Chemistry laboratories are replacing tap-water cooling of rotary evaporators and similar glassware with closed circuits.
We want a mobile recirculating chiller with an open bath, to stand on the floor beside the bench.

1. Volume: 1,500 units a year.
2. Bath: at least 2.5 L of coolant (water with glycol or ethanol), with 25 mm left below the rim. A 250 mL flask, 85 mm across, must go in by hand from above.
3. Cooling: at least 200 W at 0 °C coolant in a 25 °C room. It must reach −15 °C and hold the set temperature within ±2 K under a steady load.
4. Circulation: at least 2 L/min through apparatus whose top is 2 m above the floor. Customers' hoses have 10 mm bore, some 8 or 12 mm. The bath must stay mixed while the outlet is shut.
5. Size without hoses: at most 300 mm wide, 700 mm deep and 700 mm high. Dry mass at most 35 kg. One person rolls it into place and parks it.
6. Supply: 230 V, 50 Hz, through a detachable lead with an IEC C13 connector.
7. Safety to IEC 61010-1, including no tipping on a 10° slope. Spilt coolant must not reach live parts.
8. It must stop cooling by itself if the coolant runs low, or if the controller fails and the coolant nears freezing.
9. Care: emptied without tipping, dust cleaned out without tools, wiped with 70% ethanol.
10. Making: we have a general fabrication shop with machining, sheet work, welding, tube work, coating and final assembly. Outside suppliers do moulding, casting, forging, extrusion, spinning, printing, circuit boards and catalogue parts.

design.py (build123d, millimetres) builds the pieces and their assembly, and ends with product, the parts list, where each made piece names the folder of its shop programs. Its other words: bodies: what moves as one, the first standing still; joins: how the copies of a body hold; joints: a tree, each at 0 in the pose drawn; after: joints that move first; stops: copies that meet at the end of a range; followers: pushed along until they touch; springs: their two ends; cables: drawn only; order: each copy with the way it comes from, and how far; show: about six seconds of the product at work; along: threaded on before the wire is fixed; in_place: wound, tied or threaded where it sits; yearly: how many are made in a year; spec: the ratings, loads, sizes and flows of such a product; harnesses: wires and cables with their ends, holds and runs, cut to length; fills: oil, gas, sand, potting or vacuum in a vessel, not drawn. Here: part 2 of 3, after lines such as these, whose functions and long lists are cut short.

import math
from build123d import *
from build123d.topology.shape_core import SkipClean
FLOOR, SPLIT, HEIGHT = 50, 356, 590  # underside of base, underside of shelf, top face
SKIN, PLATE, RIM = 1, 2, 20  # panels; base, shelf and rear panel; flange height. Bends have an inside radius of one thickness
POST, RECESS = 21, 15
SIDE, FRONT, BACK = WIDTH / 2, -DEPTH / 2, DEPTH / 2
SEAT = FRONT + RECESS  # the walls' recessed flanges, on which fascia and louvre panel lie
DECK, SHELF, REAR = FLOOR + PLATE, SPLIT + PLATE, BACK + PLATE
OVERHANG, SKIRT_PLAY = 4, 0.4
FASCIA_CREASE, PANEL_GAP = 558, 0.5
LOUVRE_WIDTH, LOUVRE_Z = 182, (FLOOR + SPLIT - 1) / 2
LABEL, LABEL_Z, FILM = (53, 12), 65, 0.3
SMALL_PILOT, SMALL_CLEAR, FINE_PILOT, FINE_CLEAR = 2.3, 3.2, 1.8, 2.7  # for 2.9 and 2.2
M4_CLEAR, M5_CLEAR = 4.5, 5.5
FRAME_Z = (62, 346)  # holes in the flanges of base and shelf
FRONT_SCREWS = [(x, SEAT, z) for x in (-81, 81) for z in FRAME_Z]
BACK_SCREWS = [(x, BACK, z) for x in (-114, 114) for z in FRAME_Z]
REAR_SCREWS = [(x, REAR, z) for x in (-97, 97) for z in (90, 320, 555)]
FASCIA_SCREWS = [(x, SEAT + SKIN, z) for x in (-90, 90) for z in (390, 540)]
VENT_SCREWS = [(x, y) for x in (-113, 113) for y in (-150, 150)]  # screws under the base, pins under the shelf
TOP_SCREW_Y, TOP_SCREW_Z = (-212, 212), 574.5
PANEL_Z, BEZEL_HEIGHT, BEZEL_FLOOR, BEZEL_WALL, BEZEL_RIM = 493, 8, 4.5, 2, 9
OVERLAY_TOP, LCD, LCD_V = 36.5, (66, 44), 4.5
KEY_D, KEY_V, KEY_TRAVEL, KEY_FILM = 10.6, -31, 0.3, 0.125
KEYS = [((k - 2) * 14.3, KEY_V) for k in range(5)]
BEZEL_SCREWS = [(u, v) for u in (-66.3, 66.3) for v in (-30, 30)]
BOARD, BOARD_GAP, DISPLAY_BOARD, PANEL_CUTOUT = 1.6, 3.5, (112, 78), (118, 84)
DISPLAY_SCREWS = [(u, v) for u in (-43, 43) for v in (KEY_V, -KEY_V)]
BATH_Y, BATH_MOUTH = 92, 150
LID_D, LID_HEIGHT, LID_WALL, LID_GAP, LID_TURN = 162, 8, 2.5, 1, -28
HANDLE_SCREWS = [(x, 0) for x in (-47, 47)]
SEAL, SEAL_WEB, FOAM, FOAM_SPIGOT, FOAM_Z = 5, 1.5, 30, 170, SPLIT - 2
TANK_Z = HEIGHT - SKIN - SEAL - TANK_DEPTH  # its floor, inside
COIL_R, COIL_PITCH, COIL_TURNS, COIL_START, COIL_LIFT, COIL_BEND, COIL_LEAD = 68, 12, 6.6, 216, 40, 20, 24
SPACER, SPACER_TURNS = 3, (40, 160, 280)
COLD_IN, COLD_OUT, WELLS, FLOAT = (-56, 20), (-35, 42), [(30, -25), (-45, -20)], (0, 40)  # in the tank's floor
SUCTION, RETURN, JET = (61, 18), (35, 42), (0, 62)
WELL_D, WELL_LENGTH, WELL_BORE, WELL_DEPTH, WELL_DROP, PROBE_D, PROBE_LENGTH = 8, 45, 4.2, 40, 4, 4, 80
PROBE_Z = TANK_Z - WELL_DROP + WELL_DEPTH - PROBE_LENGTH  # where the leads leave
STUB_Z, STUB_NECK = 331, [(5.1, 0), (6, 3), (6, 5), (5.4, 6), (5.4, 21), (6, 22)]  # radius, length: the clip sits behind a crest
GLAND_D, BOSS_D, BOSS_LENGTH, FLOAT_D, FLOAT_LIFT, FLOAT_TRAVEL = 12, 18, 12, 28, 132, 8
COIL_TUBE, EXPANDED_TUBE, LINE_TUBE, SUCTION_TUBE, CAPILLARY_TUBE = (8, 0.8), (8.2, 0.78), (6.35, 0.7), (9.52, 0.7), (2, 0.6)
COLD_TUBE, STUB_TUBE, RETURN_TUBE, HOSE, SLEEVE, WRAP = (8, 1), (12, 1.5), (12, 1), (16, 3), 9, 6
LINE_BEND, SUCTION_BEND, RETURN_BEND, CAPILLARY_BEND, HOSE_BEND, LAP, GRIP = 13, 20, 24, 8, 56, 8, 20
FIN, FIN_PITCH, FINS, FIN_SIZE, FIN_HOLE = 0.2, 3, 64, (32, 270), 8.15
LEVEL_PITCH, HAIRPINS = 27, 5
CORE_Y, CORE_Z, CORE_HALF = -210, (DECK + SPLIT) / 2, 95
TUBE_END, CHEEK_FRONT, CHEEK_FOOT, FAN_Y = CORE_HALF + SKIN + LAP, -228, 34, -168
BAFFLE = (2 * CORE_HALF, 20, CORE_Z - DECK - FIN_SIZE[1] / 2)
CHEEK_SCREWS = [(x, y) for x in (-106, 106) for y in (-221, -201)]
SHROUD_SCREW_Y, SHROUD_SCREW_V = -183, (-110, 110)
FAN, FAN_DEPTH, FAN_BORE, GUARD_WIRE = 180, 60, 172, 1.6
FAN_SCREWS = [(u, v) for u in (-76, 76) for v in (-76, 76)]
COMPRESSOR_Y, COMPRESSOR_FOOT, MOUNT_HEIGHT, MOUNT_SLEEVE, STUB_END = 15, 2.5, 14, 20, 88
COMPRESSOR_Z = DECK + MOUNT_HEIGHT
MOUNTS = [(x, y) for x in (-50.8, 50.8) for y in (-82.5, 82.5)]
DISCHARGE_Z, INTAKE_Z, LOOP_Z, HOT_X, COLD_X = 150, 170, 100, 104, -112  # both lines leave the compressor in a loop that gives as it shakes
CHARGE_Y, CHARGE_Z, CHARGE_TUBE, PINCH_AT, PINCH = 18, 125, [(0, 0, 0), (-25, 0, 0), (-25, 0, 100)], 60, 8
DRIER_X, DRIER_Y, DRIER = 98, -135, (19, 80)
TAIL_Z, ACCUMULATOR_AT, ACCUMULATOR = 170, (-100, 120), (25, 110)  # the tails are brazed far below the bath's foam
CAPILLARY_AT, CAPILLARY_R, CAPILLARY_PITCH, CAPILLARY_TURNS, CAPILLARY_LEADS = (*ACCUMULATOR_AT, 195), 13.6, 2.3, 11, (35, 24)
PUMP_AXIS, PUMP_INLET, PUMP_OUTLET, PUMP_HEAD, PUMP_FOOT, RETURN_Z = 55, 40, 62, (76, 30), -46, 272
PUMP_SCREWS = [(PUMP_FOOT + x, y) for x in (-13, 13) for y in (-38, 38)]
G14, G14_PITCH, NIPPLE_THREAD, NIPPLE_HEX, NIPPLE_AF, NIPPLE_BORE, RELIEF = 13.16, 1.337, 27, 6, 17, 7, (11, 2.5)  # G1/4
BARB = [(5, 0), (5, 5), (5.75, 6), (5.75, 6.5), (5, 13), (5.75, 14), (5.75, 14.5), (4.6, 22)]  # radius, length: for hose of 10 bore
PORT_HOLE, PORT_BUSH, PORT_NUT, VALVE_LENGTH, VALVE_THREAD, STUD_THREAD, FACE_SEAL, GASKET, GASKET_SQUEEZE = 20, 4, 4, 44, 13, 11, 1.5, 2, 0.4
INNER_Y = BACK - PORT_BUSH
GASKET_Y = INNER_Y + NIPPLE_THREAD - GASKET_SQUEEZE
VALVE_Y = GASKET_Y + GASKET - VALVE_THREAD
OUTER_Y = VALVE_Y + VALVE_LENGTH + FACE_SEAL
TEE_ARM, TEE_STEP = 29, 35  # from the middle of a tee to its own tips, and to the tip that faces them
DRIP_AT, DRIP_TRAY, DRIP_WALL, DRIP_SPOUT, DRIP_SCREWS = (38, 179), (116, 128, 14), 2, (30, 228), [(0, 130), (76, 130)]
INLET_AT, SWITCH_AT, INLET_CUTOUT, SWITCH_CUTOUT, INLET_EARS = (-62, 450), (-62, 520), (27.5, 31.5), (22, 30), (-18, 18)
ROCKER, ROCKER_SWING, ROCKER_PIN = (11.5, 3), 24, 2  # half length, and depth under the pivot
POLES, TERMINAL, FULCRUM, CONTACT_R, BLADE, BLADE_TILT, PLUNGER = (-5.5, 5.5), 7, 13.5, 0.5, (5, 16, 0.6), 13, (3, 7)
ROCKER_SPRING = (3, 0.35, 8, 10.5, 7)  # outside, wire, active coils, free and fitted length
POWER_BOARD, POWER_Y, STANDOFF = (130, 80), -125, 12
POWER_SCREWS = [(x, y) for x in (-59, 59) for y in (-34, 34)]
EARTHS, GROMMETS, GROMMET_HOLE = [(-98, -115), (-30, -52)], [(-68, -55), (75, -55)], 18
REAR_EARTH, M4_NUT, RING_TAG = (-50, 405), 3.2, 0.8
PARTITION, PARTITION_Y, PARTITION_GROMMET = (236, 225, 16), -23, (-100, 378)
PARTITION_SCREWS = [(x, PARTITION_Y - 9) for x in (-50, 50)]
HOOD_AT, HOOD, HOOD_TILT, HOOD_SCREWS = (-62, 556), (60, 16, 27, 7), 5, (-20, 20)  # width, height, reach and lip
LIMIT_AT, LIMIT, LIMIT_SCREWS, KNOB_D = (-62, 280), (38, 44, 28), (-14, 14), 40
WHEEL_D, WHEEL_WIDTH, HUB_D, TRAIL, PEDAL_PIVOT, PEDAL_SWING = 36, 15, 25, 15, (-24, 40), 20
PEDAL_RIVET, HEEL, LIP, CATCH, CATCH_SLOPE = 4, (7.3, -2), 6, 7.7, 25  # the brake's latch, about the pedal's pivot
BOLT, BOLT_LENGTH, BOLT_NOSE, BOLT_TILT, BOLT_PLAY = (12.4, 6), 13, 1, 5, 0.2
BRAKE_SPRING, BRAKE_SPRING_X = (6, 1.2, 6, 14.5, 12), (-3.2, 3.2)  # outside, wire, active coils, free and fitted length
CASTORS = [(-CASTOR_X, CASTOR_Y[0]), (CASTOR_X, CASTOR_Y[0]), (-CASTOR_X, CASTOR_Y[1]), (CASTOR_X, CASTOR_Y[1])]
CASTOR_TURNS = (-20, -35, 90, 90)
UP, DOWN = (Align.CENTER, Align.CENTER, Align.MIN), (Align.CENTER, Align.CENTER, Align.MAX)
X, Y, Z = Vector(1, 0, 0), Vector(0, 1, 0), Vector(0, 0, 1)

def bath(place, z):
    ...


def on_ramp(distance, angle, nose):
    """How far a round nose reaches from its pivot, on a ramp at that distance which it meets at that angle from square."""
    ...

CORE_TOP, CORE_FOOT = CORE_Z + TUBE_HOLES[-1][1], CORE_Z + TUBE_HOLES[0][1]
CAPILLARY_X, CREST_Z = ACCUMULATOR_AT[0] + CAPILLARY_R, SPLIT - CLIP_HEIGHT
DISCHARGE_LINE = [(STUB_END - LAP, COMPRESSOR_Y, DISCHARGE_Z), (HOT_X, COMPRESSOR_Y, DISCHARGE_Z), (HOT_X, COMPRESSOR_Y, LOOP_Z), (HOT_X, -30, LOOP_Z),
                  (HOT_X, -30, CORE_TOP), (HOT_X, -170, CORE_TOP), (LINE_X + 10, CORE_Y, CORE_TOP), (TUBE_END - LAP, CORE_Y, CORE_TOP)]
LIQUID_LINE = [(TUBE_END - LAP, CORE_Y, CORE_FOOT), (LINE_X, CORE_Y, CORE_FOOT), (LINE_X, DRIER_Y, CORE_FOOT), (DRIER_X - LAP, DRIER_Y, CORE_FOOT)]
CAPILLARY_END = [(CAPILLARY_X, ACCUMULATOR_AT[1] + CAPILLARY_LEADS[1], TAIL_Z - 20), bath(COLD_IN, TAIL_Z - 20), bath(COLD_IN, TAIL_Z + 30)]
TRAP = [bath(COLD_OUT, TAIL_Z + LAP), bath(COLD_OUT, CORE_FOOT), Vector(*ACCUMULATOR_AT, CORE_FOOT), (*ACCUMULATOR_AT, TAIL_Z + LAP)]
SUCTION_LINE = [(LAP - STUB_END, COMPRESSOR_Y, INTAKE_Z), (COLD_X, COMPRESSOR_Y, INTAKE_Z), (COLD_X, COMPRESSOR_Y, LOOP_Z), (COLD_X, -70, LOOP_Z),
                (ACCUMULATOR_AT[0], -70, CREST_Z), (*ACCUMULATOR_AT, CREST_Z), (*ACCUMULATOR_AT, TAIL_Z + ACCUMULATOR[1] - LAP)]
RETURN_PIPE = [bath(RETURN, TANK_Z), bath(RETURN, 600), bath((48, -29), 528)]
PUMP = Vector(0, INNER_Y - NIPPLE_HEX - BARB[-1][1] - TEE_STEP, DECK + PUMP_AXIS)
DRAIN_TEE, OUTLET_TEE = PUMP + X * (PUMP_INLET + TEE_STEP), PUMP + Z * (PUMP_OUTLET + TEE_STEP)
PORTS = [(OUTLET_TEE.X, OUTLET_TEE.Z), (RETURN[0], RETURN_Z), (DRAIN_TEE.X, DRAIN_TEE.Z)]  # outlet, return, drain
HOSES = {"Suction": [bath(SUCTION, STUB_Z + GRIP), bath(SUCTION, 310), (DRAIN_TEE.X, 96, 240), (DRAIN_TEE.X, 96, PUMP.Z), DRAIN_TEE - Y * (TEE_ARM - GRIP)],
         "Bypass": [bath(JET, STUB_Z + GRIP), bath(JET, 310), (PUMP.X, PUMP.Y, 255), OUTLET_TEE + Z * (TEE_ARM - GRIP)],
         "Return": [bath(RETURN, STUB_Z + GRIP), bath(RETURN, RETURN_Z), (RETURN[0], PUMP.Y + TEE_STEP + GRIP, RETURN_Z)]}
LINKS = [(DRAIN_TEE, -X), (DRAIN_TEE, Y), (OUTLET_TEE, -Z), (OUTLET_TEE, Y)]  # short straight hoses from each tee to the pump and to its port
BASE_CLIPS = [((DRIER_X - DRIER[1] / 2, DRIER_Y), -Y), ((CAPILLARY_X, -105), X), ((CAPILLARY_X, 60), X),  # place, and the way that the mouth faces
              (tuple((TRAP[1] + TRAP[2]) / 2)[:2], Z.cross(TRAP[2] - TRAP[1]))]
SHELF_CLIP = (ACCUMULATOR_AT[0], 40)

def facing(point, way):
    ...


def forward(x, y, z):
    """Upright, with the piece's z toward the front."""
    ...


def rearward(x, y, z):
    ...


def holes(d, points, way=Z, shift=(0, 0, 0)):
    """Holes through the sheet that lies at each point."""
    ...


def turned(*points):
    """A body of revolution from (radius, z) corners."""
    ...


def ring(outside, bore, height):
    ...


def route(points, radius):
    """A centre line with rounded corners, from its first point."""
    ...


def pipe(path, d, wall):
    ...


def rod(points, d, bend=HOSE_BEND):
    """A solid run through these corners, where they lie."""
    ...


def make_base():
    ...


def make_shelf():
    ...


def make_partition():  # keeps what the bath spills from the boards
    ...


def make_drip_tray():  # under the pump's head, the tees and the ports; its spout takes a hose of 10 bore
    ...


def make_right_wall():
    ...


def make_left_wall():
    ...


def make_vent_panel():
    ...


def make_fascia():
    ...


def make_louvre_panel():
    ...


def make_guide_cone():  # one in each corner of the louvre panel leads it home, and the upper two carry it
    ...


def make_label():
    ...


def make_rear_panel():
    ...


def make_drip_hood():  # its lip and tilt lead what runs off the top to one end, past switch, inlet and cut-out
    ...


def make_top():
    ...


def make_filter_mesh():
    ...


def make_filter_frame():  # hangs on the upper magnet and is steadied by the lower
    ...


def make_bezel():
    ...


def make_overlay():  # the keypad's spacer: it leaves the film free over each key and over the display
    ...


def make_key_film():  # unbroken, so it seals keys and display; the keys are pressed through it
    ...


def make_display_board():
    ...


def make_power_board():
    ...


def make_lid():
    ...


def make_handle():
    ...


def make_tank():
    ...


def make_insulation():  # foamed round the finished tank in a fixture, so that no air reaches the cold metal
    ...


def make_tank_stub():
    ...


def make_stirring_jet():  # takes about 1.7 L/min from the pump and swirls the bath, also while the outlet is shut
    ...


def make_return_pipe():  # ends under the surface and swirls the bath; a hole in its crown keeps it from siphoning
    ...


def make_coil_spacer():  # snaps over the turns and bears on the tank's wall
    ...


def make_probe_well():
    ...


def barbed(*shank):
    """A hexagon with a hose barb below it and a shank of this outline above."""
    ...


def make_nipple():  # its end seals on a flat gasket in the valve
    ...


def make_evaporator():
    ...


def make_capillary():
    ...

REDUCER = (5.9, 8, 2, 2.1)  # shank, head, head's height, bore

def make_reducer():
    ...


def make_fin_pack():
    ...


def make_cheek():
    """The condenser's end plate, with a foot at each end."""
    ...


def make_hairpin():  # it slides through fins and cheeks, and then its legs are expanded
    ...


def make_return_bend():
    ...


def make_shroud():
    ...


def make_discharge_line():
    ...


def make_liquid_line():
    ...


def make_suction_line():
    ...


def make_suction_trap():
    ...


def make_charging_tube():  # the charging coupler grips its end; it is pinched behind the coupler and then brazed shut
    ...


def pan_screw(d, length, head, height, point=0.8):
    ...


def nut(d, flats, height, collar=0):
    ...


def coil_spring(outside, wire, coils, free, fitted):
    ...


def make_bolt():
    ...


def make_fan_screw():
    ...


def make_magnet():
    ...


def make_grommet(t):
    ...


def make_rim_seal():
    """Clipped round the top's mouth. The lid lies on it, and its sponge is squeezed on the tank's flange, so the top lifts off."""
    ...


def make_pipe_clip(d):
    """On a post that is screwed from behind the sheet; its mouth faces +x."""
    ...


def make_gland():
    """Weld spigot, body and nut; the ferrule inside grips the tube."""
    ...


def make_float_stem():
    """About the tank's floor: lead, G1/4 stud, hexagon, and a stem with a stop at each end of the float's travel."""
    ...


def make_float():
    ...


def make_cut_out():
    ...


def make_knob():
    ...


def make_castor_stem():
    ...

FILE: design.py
def make_castor_fork(brake):
    axle, gap, crown = (-TRAIL, WHEEL_D / 2), WHEEL_WIDTH / 2 + 1, FLOOR - 4.05
    with BuildPart() as fork:
        with BuildSketch(Plane.YZ):
            with Locations(axle):
                Circle(6)
            with Locations((10, crown - 4), (-12, crown - 4)):
                Circle(4)
            make_hull()
            if brake:
                with Locations((PEDAL_PIVOT[0] + 5, PEDAL_PIVOT[1])):
                    SlotOverall(20, 10)
        extrude(amount=gap + 2, both=True)
        Box(2 * gap, 80, FLOOR, align=UP, mode=Mode.SUBTRACT)
        with Locations((0, 0, crown - 3.9)):
            add(ring(32, 8.1, 3.9))
        for (y, z), d in [(axle, 5)] + [(PEDAL_PIVOT, PEDAL_RIVET)] * brake:  # rivets
            h = gap + 2
            add(facing((0, y, z), X) * turned((0, -h - 1.5), (4, -h - 1), (4, -h), (d / 2, -h), (d / 2, h), (4, h), (4, h + 1), (0, h + 1.5)))
        if brake:  # the bolt passes between two short rivets and rides over a catch, whose lip stops the pedal's heel
            with Locations((0, *PEDAL_PIVOT)):
                Box(BOLT[0] + 2 * BOLT_PLAY, BOLT[1], BOLT[1], mode=Mode.SUBTRACT)
            way, stop, back = X.rotate(Axis.Z, BOLT_TILT + PEDAL_SWING / 2), HEEL[1], 12
            low, high = (way * CATCH + way.rotate(Axis.Z, s * (90 - CATCH_SLOPE)) * 3 for s in (-1, 1))
            with BuildSketch(Plane.YZ), Locations(PEDAL_PIVOT):
                Polygon(high, way * CATCH, low, (low.X, stop), (LIP, stop), (LIP, stop - 1), (back, stop - 1), (back, high.Y), align=None)
            extrude(amount=gap, both=True)
    return fork.part


def make_hub():
    w = WHEEL_WIDTH / 2
    return turned((2.55, -w - 0.8), (5, -w - 0.8), (6, 2 - w), (HUB_D / 2 - 2, 2 - w), (HUB_D / 2, -w), (HUB_D / 2, w), (HUB_D / 2 - 2, w - 2), (6, w - 2), (5, w + 0.8), (2.55, w + 0.8))


def make_tyre():
    with BuildPart() as tyre:
        Cylinder(WHEEL_D / 2, WHEEL_WIDTH)
        fillet(tyre.edges().filter_by(GeomType.CIRCLE), 4)
        Cylinder(HUB_D / 2, WHEEL_WIDTH, mode=Mode.SUBTRACT)
    return tyre.part


def make_pedal():
    """About its pivot; the lowest corner is the shoe."""
    with BuildPart() as pedal:
        with BuildSketch(Plane.YZ):
            Polygon((0, 4.5), (-8.5, 3.5), (-28, 3.5), (-28, 0), (-20, -2), (-17, -5.5), (-8.5, -8.5), (0, -3), (0, HEEL[1]), HEEL, (HEEL[0], 0), align=None)
            Circle(4.5)
            Circle(PEDAL_RIVET / 2 + 0.05, mode=Mode.SUBTRACT)
        extrude(amount=WHEEL_WIDTH / 2 + 0.8, both=True)
        with BuildSketch(Plane.XY.offset(0.5)):
            with Locations((0, -19)):
                RectangleRounded(20, 21, 3)
        extrude(amount=3)
        with BuildSketch(Plane(BRAKE_SEAT)):  # pocket for springs and bolt
            SlotOverall(BOLT[0] + BOLT_PLAY, BOLT[1] + BOLT_PLAY)
        extrude(amount=BRAKE_SPRING[-1] + BOLT_LENGTH, mode=Mode.SUBTRACT)
    return pedal.part


def make_brake_bolt():  # its greased nose keeps the pedal up, or, past the catch, presses the shoe on the tread
    with BuildPart() as bolt:
        with BuildSketch():
            SlotOverall(*BOLT)
        extrude(amount=BOLT_LENGTH + BOLT_NOSE)
        with BuildSketch(Plane.YZ) as wedge:
            RegularPolygon(BOLT_LENGTH + BOLT_NOSE, 3, rotation=90)
            fillet(wedge.vertices(), BOLT_NOSE)
        extrude(amount=BOLT[0], both=True, mode=Mode.INTERSECT)
    return bolt.part


def make_lcd():
    with BuildPart() as lcd:
        Box(LCD[0] + 6, LCD[1] + 6, BOARD_GAP + BEZEL_FLOOR - BEZEL_WALL - PANEL_GAP, align=UP)
        with BuildSketch():
            RectangleRounded(LCD[0] - 0.5, LCD[1] - 0.5, 2)
        extrude(amount=BOARD_GAP + BEZEL_FLOOR)
    return lcd.part


def make_key_switch():
    with BuildPart() as switch:
        Box(6, 6, 3.5, align=UP)
        with Locations((0, 0, 1)):
            Cylinder(1.8, 3, align=UP, mode=Mode.SUBTRACT)
    return switch.part


def make_key_plunger():
    """Its crowned button touches the film in the middle only."""
    r, foot, top = KEY_D / 2, 1 + KEY_TRAVEL, BOARD_GAP + BEZEL_FLOOR + FILM
    return turned((0, foot), (1.75, foot), (1.75, top - 3), (r, top - 3), (r, top - 0.8), (0.5, top), (0, top))


def make_mains_inlet():
    """IEC 60320 C14 with a fuse drawer below it."""
    with BuildPart() as inlet:
        with BuildSketch():
            RectangleRounded(44, 35, 4)
        extrude(amount=3)
        Box(INLET_CUTOUT[0] - 0.4, INLET_CUTOUT[1] - 0.4, 18, align=DOWN)
        holes(SMALL_CLEAR, [(u, 0) for u in INLET_EARS])
        with BuildSketch(Plane.XY.offset(3)):
            Polygon((-12.2, -3), (12.2, -3), (12.2, 9), (7.5, 13.5), (-7.5, 13.5), (-12.2, 9), align=None)
        extrude(amount=-17, mode=Mode.SUBTRACT)
        with Locations((-7, 3, -14), (7, 3, -14)):
            Box(2, 4, 12, align=UP)
        with Locations((0, 7, -14)):
            Box(2, 4, 15, align=UP)
        with Locations((0, -10, 3)):
            Box(24, 9, 1, align=UP)
    return inlet.part


def make_mains_switch():
    w, h = SWITCH_CUTOUT
    with BuildPart() as switch:
        Box(w + 3, h + 3, 2, align=UP)
        Box(w - 0.2, h - 0.2, 18, align=DOWN)
        with BuildSketch(Plane.YZ):  # snap wings
            Polygon((-h / 2 - 0.5, -PLATE), (-h / 2 + 0.1, -8), (h / 2 - 0.1, -8), (h / 2 + 0.5, -PLATE), align=None)
        extrude(amount=4, both=True)
        with Locations((0, 0, -Vector(ROCKER).rotate(Axis.Z, ROCKER_SWING / 2).Y)):  # this floor stops the rocker both ways
            Box(w - 4, h - 4, 10, align=UP, mode=Mode.SUBTRACT)
        Cylinder(ROCKER_PIN / 2 + 0.05, w - 1, rotation=(0, 90, 0), mode=Mode.SUBTRACT)
        rest = (BLADE_OFF * Pos(0, TERMINAL)).position
        with BuildSketch(*[Plane.YZ.offset(u) for u in POLES]):  # a chamber for each pole, with fixed contact, fulcrum and rest for its blade
            Rectangle(BLADE[1] + 0.4, FULCRUM + 3, align=(Align.CENTER, Align.MAX))
            with Locations((-rest.Y, rest.Z), (0, -FULCRUM), (rest.Y, rest.Z)), Locations((0, -2)):
                SlotCenterToCenter(4, 2 * CONTACT_R, rotation=90, mode=Mode.SUBTRACT)
        extrude(amount=BLADE[0] / 2 + 0.2, both=True, mode=Mode.SUBTRACT)
    return switch.part


def make_rocker():
    with BuildPart() as rocker:
        with BuildSketch(Plane.YZ):
            Polygon((-ROCKER[0], -ROCKER[1]), (ROCKER[0], -ROCKER[1]), (11, 5.5), (0, 4), (-11, 5.5), align=None)
        extrude(amount=SWITCH_CUTOUT[0] / 2 - 2.05, both=True)
        Cylinder(ROCKER_PIN / 2, SWITCH_CUTOUT[0] - 1.4, rotation=(0, 90, 0))
        with Locations(*[(u, 0) for u in POLES]):  # a sleeve for each pole's spring and plunger
            Cylinder(BLADE[0] / 2, FULCRUM - 3.5, align=DOWN)
        with Locations(*ROCKER_SEATS):
            Cylinder(PLUNGER[0] / 2 + 0.1, FULCRUM, align=UP, mode=Mode.SUBTRACT)
    return rocker.part


def make_rocker_plunger():  # it climbs the greased contact blade and tips it over once past the fulcrum
    d, length = PLUNGER
    with BuildPart() as plunger:
        Cylinder(d / 2, length - d / 2, align=UP)
        with Locations((0, 0, length - d / 2)):
            Sphere(d / 2)
    return plunger.part


def make_compressor():
    z = lambda height: height - COMPRESSOR_Z
    with BuildPart() as unit:
        with BuildSketch(Plane.XY.offset(2)):
            RectangleRounded(146, 180, 70)
        extrude(amount=158)
        fillet(unit.edges().group_by(Axis.Z)[-1] + unit.edges().group_by(Axis.Z)[0], 38)
        with BuildSketch(Plane.XY.offset(70)):  # the shell's weld
            RectangleRounded(150, 184, 72)
        extrude(amount=6)
        with BuildSketch():
            RectangleRounded(128, 191, 13)
            with Locations(*MOUNTS):
                Circle(8, mode=Mode.SUBTRACT)
        extrude(amount=COMPRESSOR_FOOT)
        with Locations((0, -93, 45)):  # cover over start relay and protector
            Box(56, 36, 48)
        for way, y, height in ((X, 0, DISCHARGE_Z), (-X, 0, INTAKE_Z), (-X, CHARGE_Y, CHARGE_Z)):
            add(facing(way * 70 + (0, y, z(height)), way) * ring(COIL_TUBE[0], COIL_TUBE[0] - 2 * COIL_TUBE[1], STUB_END - 70))
    return unit.part


def make_mount():
    """The compressor's foot lies in its groove; the lip above ends just under the washer."""
    lip, top = MOUNT_HEIGHT + COMPRESSOR_FOOT, MOUNT_SLEEVE - 0.5
    return turned((4.5, 0), (12, 0), (12, MOUNT_HEIGHT), (8, MOUNT_HEIGHT), (8, lip), (9.5, lip), (9, top), (4.5, top))


def spun_shell(d, length, first, last):
    """A drier or accumulator, spun down at each end to a socket for its tube."""
    a, b, r = first / 2 + 0.05, last / 2 + 0.05, d / 2
    return turned((a, 0), (a + 0.9, 0), (a + 0.9, LAP), (r, 18), (r, length - 18), (b + 0.9, length - LAP), (b + 0.9, length),
                  (b, length), (b, length - LAP), (r - 0.7, length - 18.5), (r - 0.7, 18.5), (a, LAP))


def make_fan_frame():
    with BuildPart() as frame:
        with BuildSketch():
            RectangleRounded(FAN, FAN, 10)
        extrude(amount=FAN_DEPTH)
        Cylinder(FAN_BORE / 2 + 1, FAN_DEPTH, align=UP, mode=Mode.SUBTRACT)
        with Locations(*FAN_SCREWS):
            Cylinder(M5_CLEAR / 2, FAN_DEPTH, align=UP, mode=Mode.SUBTRACT)
        with Locations((0, 0, FAN_DEPTH)):
            Cylinder(35, 8, align=DOWN)
            Cylinder(6, 40, align=DOWN)
            with PolarLocations(0, 2, 45, 180):
                Box(FAN + 4, 7, 5, align=DOWN)
    return frame.part


def make_fan_guard():
    with BuildPart() as guard:
        with BuildSketch():
            for r in range(FAN_BORE // 2, 10, -9):
                Circle(r + 0.8)
                Circle(r - 0.8, mode=Mode.SUBTRACT)
            with PolarLocations(0, 2, 45, 180):
                Rectangle(2 * math.hypot(*FAN_SCREWS[0]), 2)
            with Locations(*FAN_SCREWS):
                Circle(4.5)
                Circle(M5_CLEAR / 2, mode=Mode.SUBTRACT)
        extrude(amount=GUARD_WIRE)
    return guard.part


def make_fan_rotor():
    with BuildPart() as rotor:
        Cylinder(35, 46.9, align=UP)
        with PolarLocations(57, 7):
            add(Pos(0, 0, 23) * Rot(38, 0, 0) * Solid.make_box(50, 44, 1.5).moved(Pos(-27, -22, -0.75)))
        with Locations((0, 0, 14)):
            Cylinder(6.05, 40, align=UP, mode=Mode.SUBTRACT)
    return rotor.part


def make_pump():
    """About the middle of its head, whose inlet is on +x and whose outlet is on top."""
    r, half = PUMP_HEAD[0] / 2, PUMP_HEAD[1] / 2
    with BuildPart() as pump:
        add(facing((0, 0, 0), X) * turned((0, -115), (30, -115), (35, -110), (35, -half), (r, -half), (r, half - 3), (r - 5, half), (0, half)))
        with BuildSketch(Plane.XY.offset(-PUMP_AXIS)):
            with Locations((PUMP_FOOT, 0)):
                RectangleRounded(38, 88, 4)
            with Locations(*PUMP_SCREWS):
                Circle(M4_CLEAR / 2, mode=Mode.SUBTRACT)
        extrude(amount=2)
        with Locations((PUMP_FOOT, 0, -PUMP_AXIS)):
            Box(36, 36, 27, align=UP)
        for way, end in ((X, PUMP_INLET), (Z, PUMP_OUTLET)):
            with Locations(facing((0, 0, 0), way)):
                add(turned((0, 0), (5, 0), *[(a, end - BARB[-1][1] + b) for a, b in BARB], (0, end)))
        Cylinder(28, 12, rotation=(0, 90, 0), mode=Mode.SUBTRACT)
        for way, end in ((X, PUMP_INLET), (Z, PUMP_OUTLET)):
            with Locations(facing((0, 0, 0), way)):
                Cylinder(3.75, end, align=UP, mode=Mode.SUBTRACT)
    return pump.part


def make_tee():
    """Its run lies along z and its branch along +x."""
    root = TEE_ARM - BARB[-1][1]
    with BuildPart() as tee:
        Box(13, 13, 13)
        with Locations(*[facing((0, 0, 0), way) for way in (Z, -Z, X)]):
            add(turned((0, 6), (5, 6), *[(a, root + b) for a, b in BARB[1:]], (0, TEE_ARM)))
        Cylinder(4, 2 * TEE_ARM, mode=Mode.SUBTRACT)
        Cylinder(3.9, TEE_ARM, rotation=(0, 90, 0), align=UP, mode=Mode.SUBTRACT)
    return tee.part


def make_port_bush():
    """One from each side keeps the cold nipple off the rear panel."""
    return turned((6.75, -0.9), (PORT_HOLE / 2 - 0.2, -0.9), (PORT_HOLE / 2 - 0.2, 0), (14, 0), (14, PORT_BUSH), (6.75, PORT_BUSH))


def make_socket():
    with BuildPart() as socket:
        add(nut(8, 20, VALVE_LENGTH))
        with Locations((0, 0, 0), (0, 0, VALVE_LENGTH - VALVE_THREAD)):
            Cylinder(G14 / 2, VALVE_THREAD, align=UP, mode=Mode.SUBTRACT)
    return socket.part


def make_valve_body():
    with BuildPart() as body:
        add(make_socket())
        with Locations(facing((0, -7, VALVE_LENGTH / 2), Y)):
            add(Pos(0, 0, 14) * ring(16, 1, 8))
            add(turned((0, 0), (6.55, 0), (6.55, 14), (4.05, 14), (4.05, 22), (0, 22)), mode=Mode.SUBTRACT)
    return body.part


def make_valve_handle():
    """Ball, stem and lever about the middle of the ball, shut."""
    with BuildPart() as handle:
        Cylinder(6.5, 13.9)
        Cylinder(4, 16, align=UP)
        Cylinder(4, 14, rotation=(0, 90, 0), mode=Mode.SUBTRACT)
        with BuildSketch(Plane.XY.offset(15.05)):
            Circle(8)
            with Locations((15, 0)):
                SlotOverall(38, 8)
        extrude(amount=10)
    return handle.part


def make_hose_clip():
    with BuildPart() as clip:
        add(ring(HOSE[0] + 1.2, HOSE[0] - 0.4, 7))
        with Locations((HOSE[0] / 2 + 2.5, 0)):
            Box(4.6, 9, 7, align=UP)
    return clip.part


def hose_lagging(runs, head=False):
    """Foam over hoses, clips and nipples, sealed to the bath's foam and to the bushes of the ports."""
    with BuildPart() as foam:
        for grow, mode in ((SLEEVE, Mode.ADD), (0, Mode.SUBTRACT)):
            for run in runs:
                add(rod(run, HOSE[0] + 2 * grow + 0.4 * (len(run) == 2)), mode=mode)
            if head:
                add(rod([PUMP - X * PUMP_HEAD[1] / 2, PUMP + X * (PUMP_HEAD[1] / 2 + grow)], PUMP_HEAD[0] + 2 * grow), mode=mode)
        with Locations(*HOSE_CLIPS):
            add(make_hose_clip(), mode=Mode.SUBTRACT)
        with Locations(*[forward(x, INNER_Y, z) for x, z in PORTS]):
            Cylinder(10, NIPPLE_HEX, align=UP, mode=Mode.SUBTRACT)
    return foam.part


def make_pump_lagging():
    to_port = lambda tee: (tee.X, INNER_Y, tee.Z)
    return hose_lagging([[bath(SUCTION, FOAM_Z), *HOSES["Suction"][1:-1], to_port(DRAIN_TEE)], [bath(JET, FOAM_Z), *HOSES["Bypass"][1:-1], PUMP + Z * PUMP_HEAD[0] / 2],
                         [PUMP, DRAIN_TEE], [OUTLET_TEE, to_port(OUTLET_TEE)]], True)


def make_return_lagging():
    return hose_lagging([[bath(RETURN, FOAM_Z), bath(RETURN, RETURN_Z), (RETURN[0], INNER_Y, RETURN_Z)]])


def make_line_wrap():
    """Foam over all cold copper: the capillary's end, both tails, trap, accumulator and suction line."""
    wound = Vector(CAPILLARY_X, *CAPILLARY_AT[1:])
    leaves = wound + Z * CAPILLARY_PITCH * CAPILLARY_TURNS
    with BuildPart() as foam:
        for grow, mode in ((WRAP, Mode.ADD), (0, Mode.SUBTRACT)):
            add(rod([*SUCTION_LINE[:-1], TRAP[2], TRAP[1], bath(COLD_OUT, FOAM_Z)], SUCTION_TUBE[0] + 2 * grow, SUCTION_BEND), mode=mode)
            add(rod([(*ACCUMULATOR_AT, z) for z in (TAIL_Z - grow, TAIL_Z + ACCUMULATOR[1] + grow)], 30 + 2 * grow), mode=mode)
            add(rod([bath(COLD_IN, TAIL_Z - REDUCER[2] - grow), bath(COLD_IN, FOAM_Z)], COLD_TUBE[0] + 2 * grow), mode=mode)
            add(rod([leaves, leaves + Y * CAPILLARY_LEADS[1], *CAPILLARY_END], CAPILLARY_TUBE[0] + 1.5 * grow, CAPILLARY_BEND), mode=mode)
        add(rod([wound, wound - Y * CAPILLARY_LEADS[0]], CAPILLARY_TUBE[0]), mode=Mode.SUBTRACT)
        with Locations(*PIPE_CLIPS[3:]):
            add(make_pipe_clip(SUCTION_TUBE[0]), mode=Mode.SUBTRACT)
    return foam.part


# ---------------------------------------------------------------- places that assembly and product share
PANEL = forward(0, FRONT, PANEL_Z)
LID = Pos(0, BATH_Y, HEIGHT + LID_GAP) * Rot(0, 0, LID_TURN)
SWIVELS = [Pos(x, y) * Rot(0, 0, turn) for (x, y), turn in zip(CASTORS, CASTOR_TURNS)]
WHEELS = [s * facing((0, -TRAIL, WHEEL_D / 2), X) for s in SWIVELS]
PEDALS = [s * Pos(0, *PEDAL_PIVOT) for s in SWIVELS[:2]]
BALLS = [Pos(x, VALVE_Y + VALVE_LENGTH / 2, z) for x, z in PORTS[::2]]
SWITCH = rearward(SWITCH_AT[0], REAR, SWITCH_AT[1])
ROCKER_OFF, BLADE_OFF = SWITCH * Rot(ROCKER_SWING / 2, 0, 0), Pos(0, 0, -FULCRUM) * Rot(-BLADE_TILT, 0, 0)
BLADES = [SWITCH * Pos(u, 0) * BLADE_OFF for u in POLES]
PLUNGER_REACH = on_ramp(FULCRUM * math.cos(math.radians(BLADE_TILT)) - CONTACT_R - BLADE[2], BLADE_TILT + ROCKER_SWING / 2, PLUNGER[0] / 2)
BOLT_REACH = on_ramp(CATCH * math.cos(math.radians(CATCH_SLOPE)), CATCH_SLOPE + PEDAL_SWING / 2, BOLT_NOSE)
ROCKER_SEATS = [Rot(180, 0, 0) * Pos(u, 0, PLUNGER_REACH - PLUNGER[1] - ROCKER_SPRING[-1]) for u in POLES]  # the springs' seats in the rocker
BRAKE_SEAT = Rot(BOLT_TILT - 90, 0, 0) * Pos(0, 0, BOLT_REACH - BOLT_LENGTH - BRAKE_SPRING[-1])  # and in the pedal
ROCKER_SPRINGS, BRAKE_SPRINGS = [ROCKER_OFF * seat for seat in ROCKER_SEATS], [p * BRAKE_SEAT * Pos(x, 0) for p in PEDALS for x in BRAKE_SPRING_X]
PLUNGERS, BOLTS = [p * Pos(0, 0, ROCKER_SPRING[-1]) for p in ROCKER_SPRINGS], [p * BRAKE_SEAT * Pos(0, 0, BRAKE_SPRING[-1]) for p in PEDALS]
INLET = rearward(INLET_AT[0], REAR, INLET_AT[1])
STUDS = [*[Pos(x, y, SPLIT) for x, y in EARTHS], forward(REAR_EARTH[0], REAR, REAR_EARTH[1])]  # on each, a ring tag lies between two nuts
MOUNT_PLACES = [Pos(x, COMPRESSOR_Y + y, DECK) for x, y in MOUNTS]
CUT_OUT = rearward(LIMIT_AT[0], BACK, LIMIT_AT[1])
COIL = Pos(0, BATH_Y, TANK_Z + COIL_LIFT) * Rot(0, 0, COIL_START)
SPACERS = [COIL * Rot(0, 0, turn) * forward(COIL_R, SPACER / 2, COIL_PITCH * turn / 360) for turn in SPACER_TURNS]
PIPE_CLIPS = [*[Plane((*at, DECK), x_dir=mouth).location for at, mouth in BASE_CLIPS], Plane((*SHELF_CLIP, SPLIT), x_dir=X, z_dir=-Z).location]
HOSE_RUNS = [*HOSES.values(), *[[tee + way * (TEE_ARM - GRIP), tee + way * (TEE_STEP + GRIP)] for tee, way in LINKS]]
HOSE_CLIPS = [facing(p[a], Vector(p[b]) - p[a]) * Pos(0, 0, 3) for p in HOSE_RUNS for a, b in ((0, 1), (-1, -2))]

if __name__ == "__main__":
    screw, small_screw, handle_screw = pan_screw(3.5, 9.5, 6.6, 2.9), pan_screw(2.9, 6.5, 5.5, 2.4), pan_screw(2.9, 9.5, 5.5, 2.4)
    fine_screw, m3_screw, m4_lock_nut = pan_screw(2.2, 6.5, 4.2, 1.8), pan_screw(3, 6, 5.6, 2.4, 0.12), nut(4, 7, M4_NUT, 1.8)
    vent, cheek, hairpin, return_bend, nipple = make_vent_panel(), make_cheek(), make_hairpin(), make_return_bend(), make_nipple()
    assembly = Compound(children=[
        Pos(0, 0, FLOOR) * make_base(),  # Base-1
        Pos(0, 0, SPLIT) * make_shelf(),  # Shelf-1
        Pos(0, 0, FLOOR) * make_right_wall(),  # Right wall-1
        Pos(0, 0, FLOOR) * make_left_wall(),  # Left wall-1
        *[Rot(0, 0, turn) * rearward(0, -SIDE - SKIN, FLOOR - SKIN) * vent for turn in (90, -90)],  # Vent panel
        rearward(0, FRONT, PANEL_Z) * make_fascia(),  # Fascia-1
        rearward(0, FRONT, LOUVRE_Z) * make_louvre_panel(),  # Louvre panel-1
        forward(0, FRONT, LABEL_Z) * make_label(),  # Label-1
        forward(0, REAR, FLOOR) * make_rear_panel(),  # Rear panel-1
        rearward(HOOD_AT[0], REAR, HOOD_AT[1]) * Rot(0, 0, -HOOD_TILT) * make_drip_hood(),  # Drip hood-1
        *[facing((HOOD_AT[0] + u, REAR + SKIN, HOOD_AT[1]), Y) * screw for u in HOOD_SCREWS],  # Hood screw
        Pos(0, 0, HEIGHT) * make_top(),  # Top-1
        forward(0, PARTITION_Y, SHELF) * make_partition(),  # Partition-1
        *[Pos(x, y, SHELF + SKIN) * screw for x, y in PARTITION_SCREWS],  # Partition screw
        forward(PARTITION_GROMMET[0], PARTITION_Y, PARTITION_GROMMET[1]) * make_grommet(SKIN),  # Partition grommet-1
        Pos(0, PARTITION_Y - SKIN - 5, HEIGHT - SKIN) * Box(PARTITION[0] - 4 * SKIN, 10, 18, align=DOWN),  # Partition strip-1
        Pos(0, 0, DECK) * make_drip_tray(),  # Drip tray-1
        *[facing((x, y, FLOOR), -Z) * screw for x, y in DRIP_SCREWS],  # Tray screw
        forward(0, SEAT, CORE_Z) * make_filter_frame(),  # Filter frame-1
        forward(0, SEAT, CORE_Z) * make_filter_mesh(),  # Filter mesh-1
        *[forward(0, SEAT + SKIN, z) * make_magnet() for z in FRAME_Z],  # Magnet
        *[rearward(0, SEAT + SKIN + PLATE, z) * nut(3, 5.5, 2.4, 1.5) for z in FRAME_Z],  # Magnet nut
        *[facing(p, -Y) * make_guide_cone() for p in FRONT_SCREWS],  # Guide cone
        *[facing(p, -Y) * Pos(0, 0, PLATE) * screw for p in FRONT_SCREWS],  # Front screw
        *[facing(p, Y) * screw for p in BACK_SCREWS],  # Back screw
        *[facing(p, Y) * screw for p in REAR_SCREWS],  # Rear panel screw
        *[rearward(x, FRONT + SKIN, z) * ring(6, 3, RECESS - SKIN) for x, _, z in FASCIA_SCREWS],  # Weld bush
        *[facing(p, Y) * m3_screw for p in FASCIA_SCREWS],  # Fascia screw
        *[facing((x, y, FLOOR - SKIN), -Z) * screw for x, y in VENT_SCREWS],  # Vent screw
        *[facing((x, y, SHELF), -Z) * Cylinder(2, 8, align=UP) for x, y in VENT_SCREWS],  # Vent pin
        *[facing((s * (SIDE + SKIN + SKIRT_PLAY), y, TOP_SCREW_Z), X * s) * small_screw for s in (-1, 1) for y in TOP_SCREW_Y],  # Top screw
        PANEL * make_bezel(),  # Bezel-1
        PANEL * Pos(0, 0, BEZEL_FLOOR) * make_overlay(),  # Overlay-1
        PANEL * Pos(0, LCD_V, -BOARD_GAP) * make_lcd(),  # LCD-1
        *[PANEL * Pos(u, v, -BOARD_GAP) * make_key_switch() for u, v in KEYS],  # Key switch
        *[PANEL * Pos(u, v, -BOARD_GAP) * make_key_plunger() for u, v in KEYS],  # Key plunger
        PANEL * Pos(0, 0, BEZEL_FLOOR + FILM) * make_key_film(),  # Key film-1
        rearward(0, FRONT + BOARD_GAP, PANEL_Z) * make_display_board(),  # Display board-1
        *[PANEL * facing((u, v, -SKIN), -Z) * fine_screw for u, v in BEZEL_SCREWS],  # Bezel screw
        *[PANEL * facing((u, v, -BOARD_GAP - BOARD), -Z) * fine_screw for u, v in DISPLAY_SCREWS],  # Display screw
        Pos(0, POWER_Y, SPLIT + STANDOFF) * make_power_board(),  # Power board-1
        *[Pos(x, POWER_Y + y, SPLIT) * ring(4.2, 3, STANDOFF) for x, y in POWER_SCREWS],  # Standoff
        *[Pos(x, POWER_Y + y, SPLIT + STANDOFF + BOARD) * m3_screw for x, y in POWER_SCREWS],  # Board screw
        *[p * Cylinder(2, 16, align=UP) for p in STUDS],  # Earth stud
        *[p * Pos(0, 0, PLATE) * nut(4, 7, M4_NUT) for p in STUDS],  # Earth nut
        *[p * Pos(0, 0, PLATE + M4_NUT + RING_TAG) * m4_lock_nut for p in STUDS],  # Tag nut
        *[Pos(x, y, SPLIT) * make_grommet(PLATE) for x, y in GROMMETS],  # Grommet
        INLET * make_mains_inlet(),  # Mains inlet-1
        *[INLET * Pos(u, 0, 3) * handle_screw for u in INLET_EARS],  # Inlet screw
        SWITCH * make_mains_switch(),  # Mains switch-1
        ROCKER_OFF * make_rocker(),  # Rocker-1
        *[p * coil_spring(*ROCKER_SPRING) for p in ROCKER_SPRINGS],  # Rocker spring
        *[p * make_rocker_plunger() for p in PLUNGERS],  # Rocker plunger
        *[p * Pos(0, 0, CONTACT_R) * Box(*BLADE, align=UP) for p in BLADES],  # Contact blade
        CUT_OUT * make_cut_out(),  # Cut-out-1
        CUT_OUT * Pos(0, 0, -10) * Cylinder(3, 26, align=UP),  # Cut-out spindle-1
        CUT_OUT * Pos(0, 0, 6) * make_knob(),  # Cut-out knob-1
        *[CUT_OUT * Pos(u, 0, PLATE) * pan_screw(4, 6, 8, 3.1, 0.12) for u in LIMIT_SCREWS],  # Cut-out screw
        LID * make_lid(),  # Lid-1
        LID * Pos(0, 0, LID_HEIGHT) * make_handle(),  # Handle-1
        *[LID * facing((x, y, LID_HEIGHT - LID_WALL), -Z) * handle_screw for x, y in HANDLE_SCREWS],  # Handle screw
        Pos(0, BATH_Y, TANK_Z) * make_tank(),  # Tank-1
        Pos(0, BATH_Y, TANK_Z) * make_insulation(),  # Insulation-1
        Pos(0, BATH_Y, HEIGHT) * make_rim_seal(),  # Rim seal-1
        *[Pos(bath(place, STUB_Z)) * make_tank_stub() for place in (SUCTION, RETURN)],  # Tank stub
        Pos(bath(JET, STUB_Z)) * make_stirring_jet(),  # Stirring jet-1
        Pos(RETURN_PIPE[0]) * make_return_pipe(),  # Return pipe-1
        *[Pos(bath(place, TANK_Z - WELL_DROP)) * make_probe_well() for place in WELLS],  # Probe well
        Pos(bath(WELLS[0], PROBE_Z)) * Cylinder(PROBE_D / 2, PROBE_LENGTH, align=UP),  # Probe-1
        Pos(bath(WELLS[1], PROBE_Z)) * Cylinder(PROBE_D / 2, PROBE_LENGTH, align=UP),  # Cut-out phial-1
        Pos(bath(FLOAT, TANK_Z - BOSS_LENGTH)) * ring(BOSS_D, G14, BOSS_LENGTH),  # Float boss-1
        Pos(bath(FLOAT, TANK_Z)) * make_float_stem(),  # Float switch-1
        Pos(bath(FLOAT, TANK_Z + FLOAT_LIFT)) * make_float(),  # Float-1
        *[Pos(bath(place, TANK_Z)) * make_gland() for place in (COLD_IN, COLD_OUT)],  # Tube gland
        COIL * make_evaporator(),  # Evaporator-1
        *[p * make_coil_spacer() for p in SPACERS],  # Coil spacer

        Pos(CAPILLARY_AT) * make_capillary(),  # Capillary-1
        Pos(bath(COLD_IN, TAIL_Z)) * make_reducer(),  # Reducer-1
        Plane.YZ.location * Pos(CORE_Y, CORE_Z, -((FINS - 1) * FIN_PITCH + FIN) / 2) * make_fin_pack(),  # Fin pack-1
        *[Pos(0, CORE_Y, CORE_Z) * Rot(0, turn, 0) * Plane.YZ.offset(CORE_HALF).location * cheek for turn in (0, 180)],  # Cheek
        *[rearward(TUBE_END, CORE_Y, CORE_FOOT + (2 * k + 0.5) * LEVEL_PITCH) * hairpin for k in range(HAIRPINS)],  # Hairpin
        *[forward(TUBE_END - LAP, CORE_Y, CORE_FOOT + (2 * k + 1.5) * LEVEL_PITCH) * return_bend for k in range(HAIRPINS - 1)],  # Return bend
        *[facing((x, y, z), way) * screw for z, way in ((FLOOR, -Z), (SHELF, Z)) for x, y in CHEEK_SCREWS],  # Cheek screw
        forward(0, FAN_Y, CORE_Z) * make_shroud(),  # Shroud-1
        *[Pos(0, FAN_Y - BAFFLE[1] / 2, z) * Box(*BAFFLE, align=UP) for z in (DECK, SPLIT - BAFFLE[2])],  # Air baffle
        *[facing((s * (CORE_HALF + SKIN), SHROUD_SCREW_Y, CORE_Z + v), X * s) * screw for s in (-1, 1) for v in SHROUD_SCREW_V],  # Shroud screw
        rearward(0, FAN_Y, CORE_Z) * make_fan_frame(),  # Fan frame-1
        rearward(0, FAN_Y + 5, CORE_Z) * make_fan_rotor(),  # Fan rotor-1
        *[forward(u, FAN_Y - SKIN, CORE_Z + v) * nut(5, 8, 4.7, 1.5) for u, v in FAN_SCREWS],  # Fan nut
        rearward(0, FAN_Y + FAN_DEPTH, CORE_Z) * make_fan_guard(),  # Fan guard-1
        *[rearward(u, FAN_Y + FAN_DEPTH + GUARD_WIRE, CORE_Z + v) * make_fan_screw() for u, v in FAN_SCREWS],  # Fan screw
        Pos(0, COMPRESSOR_Y, COMPRESSOR_Z) * make_compressor(),  # Compressor-1
        *[p * make_mount() for p in MOUNT_PLACES],  # Rubber mount
        *[p * ring(9, 6.4, MOUNT_SLEEVE) for p in MOUNT_PLACES],  # Mount sleeve
        *[p * facing((0, 0, -PLATE), -Z) * make_bolt() for p in MOUNT_PLACES],  # Mount bolt
        *[p * Pos(0, 0, MOUNT_SLEEVE) * ring(18, 6.4, 1.6) for p in MOUNT_PLACES],  # Mount washer
        *[p * Pos(0, 0, MOUNT_SLEEVE + 1.6) * nut(6, 10, 5.2, 1.8) for p in MOUNT_PLACES],  # Mount nut
        Pos(DISCHARGE_LINE[0]) * make_discharge_line(),  # Discharge line-1
        Pos(LIQUID_LINE[0]) * make_liquid_line(),  # Liquid line-1
        Pos(SUCTION_LINE[0]) * make_suction_line(),  # Suction line-1
        Pos(TRAP[0]) * make_suction_trap(),  # Suction trap-1
        Pos(*ACCUMULATOR_AT, TAIL_Z) * spun_shell(*ACCUMULATOR, SUCTION_TUBE[0], SUCTION_TUBE[0]),  # Accumulator-1
        Pos() * make_line_wrap(),  # Line wrap-1
        Pos(LAP - STUB_END, COMPRESSOR_Y + CHARGE_Y, CHARGE_Z) * make_charging_tube(),  # Charging tube-1
        facing((DRIER_X, DRIER_Y, CORE_FOOT), -X) * spun_shell(*DRIER, LINE_TUBE[0], CAPILLARY_TUBE[0]),  # Drier-1
        PIPE_CLIPS[0] * make_pipe_clip(DRIER[0]),  # Drier clip-1
        *[p * make_pipe_clip(CAPILLARY_TUBE[0]) for p in PIPE_CLIPS[1:3]],  # Capillary clip
        *[p * make_pipe_clip(SUCTION_TUBE[0]) for p in PIPE_CLIPS[3:]],  # Suction clip
        *[p * facing((0, 0, -PLATE), -Z) * screw for p in PIPE_CLIPS],  # Clip screw
        Pos(PUMP) * make_pump(),  # Pump-1
        *[facing((x, PUMP.Y + y, FLOOR), -Z) * pan_screw(4, 12, 8, 3.1, 0.12) for x, y in PUMP_SCREWS],  # Pump screw
        *[Pos(x, PUMP.Y + y, DECK + 2) * m4_lock_nut for x, y in PUMP_SCREWS],  # Pump nut
        *[p.location * make_tee() for p in (Plane(DRAIN_TEE, x_dir=-X, z_dir=Y), Plane(OUTLET_TEE, x_dir=Y, z_dir=Z))],  # Tee
        Pos(HOSES["Suction"][0]) * pipe(route(HOSES["Suction"], HOSE_BEND), *HOSE),  # Suction hose-1
        Pos(HOSES["Bypass"][0]) * pipe(route(HOSES["Bypass"], HOSE_BEND), *HOSE),  # Bypass hose-1
        Pos(HOSES["Return"][0]) * pipe(route(HOSES["Return"], HOSE_BEND), *HOSE),  # Return hose-1
        *[facing(a, b - a) * ring(HOSE[0], HOSE[0] - 2 * HOSE[1], (b - a).length) for a, b in HOSE_RUNS[len(HOSES):]],  # Link hose
        *[p * make_hose_clip() for p in HOSE_CLIPS],  # Hose clip
        Pos() * make_pump_lagging(),  # Pump lagging-1
        Pos() * make_return_lagging(),  # Return lagging-1
        *[rearward(x, INNER_Y, z) * nipple for x, z in PORTS],  # Nipple
        *[side(x, y, z) * make_port_bush() for side, y in ((forward, BACK), (rearward, REAR)) for x, z in PORTS],  # Port bush
        *[rearward(x, REAR + PORT_BUSH, z) * nut(G14, 19, PORT_NUT) for x, z in PORTS],  # Bulkhead nut
        *[rearward(x, GASKET_Y, z) * ring(12.5, 8, GASKET) for x, z in PORTS],  # Port gasket
        *[rearward(x, OUTER_Y - FACE_SEAL, z) * ring(18, 13.3, FACE_SEAL) for x, z in PORTS],  # Sealing washer
        Pos(bath(FLOAT, TANK_Z)) * ring(18, 13.3, FACE_SEAL),  # Sealing washer-4
        *[forward(x, OUTER_Y, z) * barbed((G14 / 2, 0), (G14 / 2, STUD_THREAD)) for x, z in PORTS],  # Hose barb
        rearward(PORTS[1][0], VALVE_Y, PORTS[1][1]) * make_socket(),  # Return socket-1
        *[rearward(x, VALVE_Y, z) * make_valve_body() for x, z in PORTS[::2]],  # Valve body
        *[ball * make_valve_handle() for ball in BALLS],  # Valve handle
        rearward(OUTLET_TEE.X, OUTER_Y + NIPPLE_HEX + 2, OUTLET_TEE.Z) * ring(14, 10, 60),  # User hose-1
        *[Pos(x, y) * make_castor_stem() for x, y in CASTORS],  # Castor stem
        *[s * make_castor_fork(True) for s in SWIVELS[:2]],  # Front fork
        *[s * make_castor_fork(False) for s in SWIVELS[2:]],  # Rear fork
        *[w * make_hub() for w in WHEELS],  # Wheel hub
        *[w * make_tyre() for w in WHEELS],  # Tyre
        *[p * make_pedal() for p in PEDALS],  # Brake pedal
        *[p * coil_spring(*BRAKE_SPRING) for p in BRAKE_SPRINGS],  # Brake spring
        *[p * make_brake_bolt() for p in BOLTS],  # Brake bolt
        *[Pos(x, y, DECK) * nut(8, 13, 6.8, 2.4) for x, y in CASTORS],  # Castor nut
    ])


def copies(name, first, last=None):
    """copies("Pin", 3) are Pin-1 to Pin-3; copies("Pin", 4, 6) are Pin-4 to Pin-6."""
    return [f"{name}-{k}" for k in (range(first, last + 1) if last else range(1, first + 1))]


def put(names, way, travel=40):
    return {"put": [names] if isinstance(names, str) else names, "from": way, "travel": travel}


def led(names, *moves):
    """Put in by several straight moves, given from its place outward."""
    return {"put": [names] if isinstance(names, str) else names, "path": moves}


def made(name, material, finish, **more):
    return {name: {"folder": name.lower().replace(" ", "_"), "material": material, "finish": finish, **more}}


def bought(name, what, finish=None, material=None, **more):
    return {name: {"bought": what, **({"finish": finish, "material": material} if finish else {}), **more}}


def thread(male, d, pitch, start, end, x=0):
    return {"male": male, "d": d, "pitch": pitch, "from": [x, 0, start], "to": [x, 0, end]}


def spot(place, *point):
    return (place * Pos(*point)).position


def hinge(name, on, place, **more):
    return {"name": name, "type": "hinge", "on": on, "moves": name, "at": place.position, "axis": place.z_axis.direction, **more}


def slide(name, at, axis, travel, **more):
    return {"name": name, "type": "slide", "on": "frame", "moves": name, "at": at, "axis": axis, "range": [0, travel], **more}


def follower(joint, piece, other, toward):
    return [{"joint": f"{joint} {k}", "between": [f"{piece}-{k}", f"{other}-{k}"], "toward": toward} for k in (1, 2)]


def seated(copy, place, spring, seat, pushed):
    return {"copy": copy, "from": [seat, place.position], "to": [pushed, spot(place, 0, 0, spring[-1])]}


def springs_of(outside, wire, coils, free, fitted):
    return f"springs of {81500 * wire ** 4 / (8 * coils * (outside - wire) ** 3):.1f} N/mm, free length {free}"


def plug(board, ref, **more):
    return {"board": f"{board} board-1", "ref": ref, **more}


def spades(on, place, depth, **pins):
    """Blade terminals that lie depth behind a place."""
    return {"on": on, "by": "spade 4.8", "at": spot(place, 0, 0, -depth), "out": -place.z_axis.direction, "pins": {k: spot(place, *p, -depth) for k, p in pins.items()}}


def earth(k, out):
    return {"on": f"Earth stud-{k}", "by": "ring M4", "at": spot(STUDS[k - 1], 0, 0, PLATE + M4_NUT), "out": out, "row": STUDS[k - 1].z_axis.direction}


def tie(on, place, z):
    return {"tie": on, "at": (*place, z), "along": Y}


def taped(on, at, along):
    return {"by": "tape", "on": on, "at": at, "along": along}


def through(k):
    return [(*GROMMETS[k], z) for z in (SPLIT - 12, SHELF + 12)]


def act(name, joint, to, grip, at, by, curve, start=0):
    source = "usual for such a unit" if "bought" in str(by) else "worked"
    return {"act": name, "joint": joint, "from": start, "to": to, "grip": grip, "at": at, "hold": "Base-1", "by": by, "curve": curve, "source": source}


LIVE, NEUTRAL, EARTH = "0.75 mm2 brown", "0.75 mm2 blue", "0.75 mm2 green-yellow"
WHITE, BLUE = "#f3f4f5 paint", "#2f9be4"
STEEL, GALVANISED, STAINLESS = "steel DC01", "galvanised steel DX51D", "stainless steel 304"
CASTOR = f"swivel castor 36 mm, M8 stem, 25 kg, front pair with brake, {springs_of(*BRAKE_SPRING)}"
VALVE, FAN_UNIT = "mini ball valve G1/4, stainless, PTFE seats", "axial fan 180 x 60, 230 V 35 W"
KEY_UNIT, SWITCH_UNIT = "tactile switch 6 x 6 with round button, 1.6 N", f"rocker switch with breaker, two poles, 250 V 6 A, 5 N, {springs_of(*ROCKER_SPRING)}"
SOCKET_THREADS = [thread(False, G14, G14_PITCH, 0, VALVE_THREAD), thread(False, G14, G14_PITCH, VALVE_LENGTH - VALVE_THREAD, VALVE_LENGTH)]
FORKS = ["Front fork-1", "Front fork-2", "Rear fork-1", "Rear fork-2"]
SWITCH_PARTS = ["Mains switch-1", "Rocker-1", *copies("Rocker spring", 2), *copies("Rocker plunger", 2), *copies("Contact blade", 2)]
LIMIT_UNIT = "capillary thermostat -30 to 30 C, opens on falling temperature, 250 V 16 A"
FLOAT_UNIT = "float switch G1/4, stainless, reed contact 0.5 A, opens at low level"
HOSE_COPIES = [*[f"{name} hose-1" for name in HOSES], *copies("Link hose", len(LINKS))]
HOSE_SEATS = ["Tank stub-1", "Tee-1", "Stirring jet-1", "Tee-2", "Tank stub-2", "Nipple-2", "Tee-1", "Pump-1", "Tee-1", "Nipple-3", "Tee-2", "Pump-1", "Tee-2", "Nipple-1"]
WELDED_IN = [*copies("Tank stub", 2), "Stirring jet-1", *copies("Probe well", 2), "Float boss-1", *copies("Tube gland", 2)]
BARB_MOUTHS = [(x, OUTER_Y + 26, z) for x, z in PORTS]

product = {
    "name": "Recirculating chiller, 3 L bath",
    "yearly": 1500,
    "pieces": {
        **{k: v for n in ("Base", "Shelf", "Right wall", "Left wall", "Vent panel", "Louvre panel", "Rear panel", "Drip hood") for k, v in made(n, STEEL, WHITE).items()},
        **made("Fascia", STEEL, BLUE + " paint"), **made("Top", STAINLESS, "polished stainless steel"),
        **made("Label", "PET", "#c4c6cc plastic"), **made("Overlay", "PET", "#e6f0f2 plastic"),
        **made("Bezel", "ABS V0", BLUE + " plastic"), **made("Key film", "PET", "clear", flexible=True), **made("Guide cone", "aluminium 6061-T6", "aluminium"),
        **made("Drip tray", "PP", "black plastic"), **made("Coil spacer", "acetal (POM)", "white plastic"),
        **made("Lid", "PP", "#2fb0f2 plastic"), **made("Handle", "PP", "#2fb0f2 plastic"),
        **made("Filter frame", "PP", "black plastic"), **made("Filter mesh", "fabric", "black fabric"),
        **made("Display board", "FR4", "green"), **made("Power board", "FR4", "green"),
        **{k: v for n in ("Tank", "Tank stub", "Stirring jet", "Return pipe", "Probe well") for k, v in made(n, STAINLESS, "stainless steel").items()},
        **made("Nipple", STAINLESS, "stainless steel", threads=[thread(True, G14, G14_PITCH, RELIEF[1], NIPPLE_THREAD)]),
        **made("Insulation", "foam", "#d9c98f foam"),  # rigid polyurethane, which carries the tank
        **made("Evaporator", "copper", "nickel"), **made("Reducer", "brass C360", "brass"), **made("Fin pack", "aluminium 3003-H14", "aluminium"),
        **{k: v for n in ("Return bend", "Capillary", "Discharge line", "Liquid line", "Suction line", "Suction trap") for k, v in made(n, "copper", "copper").items()},
        **made("Charging tube", "copper", "copper", set=True), **made("Hairpin", "copper", "copper", set=True),
        **made("Cheek", GALVANISED, "zinc steel"), **made("Shroud", GALVANISED, "zinc steel"), **made("Partition", GALVANISED, "zinc steel"),

        **bought("Compressor", "hermetic compressor R404A 6 cm3, 230 V 280 W, with start relay and thermal protector", "black paint", "mild steel S235", grams=7500),
        **bought("Rubber mount", "compressor grommet 24 x 20", "black rubber", "rubber NR"), **bought("Mount sleeve", "spacer sleeve 9 x 6.4 x 20", "zinc steel", "mild steel S235"),
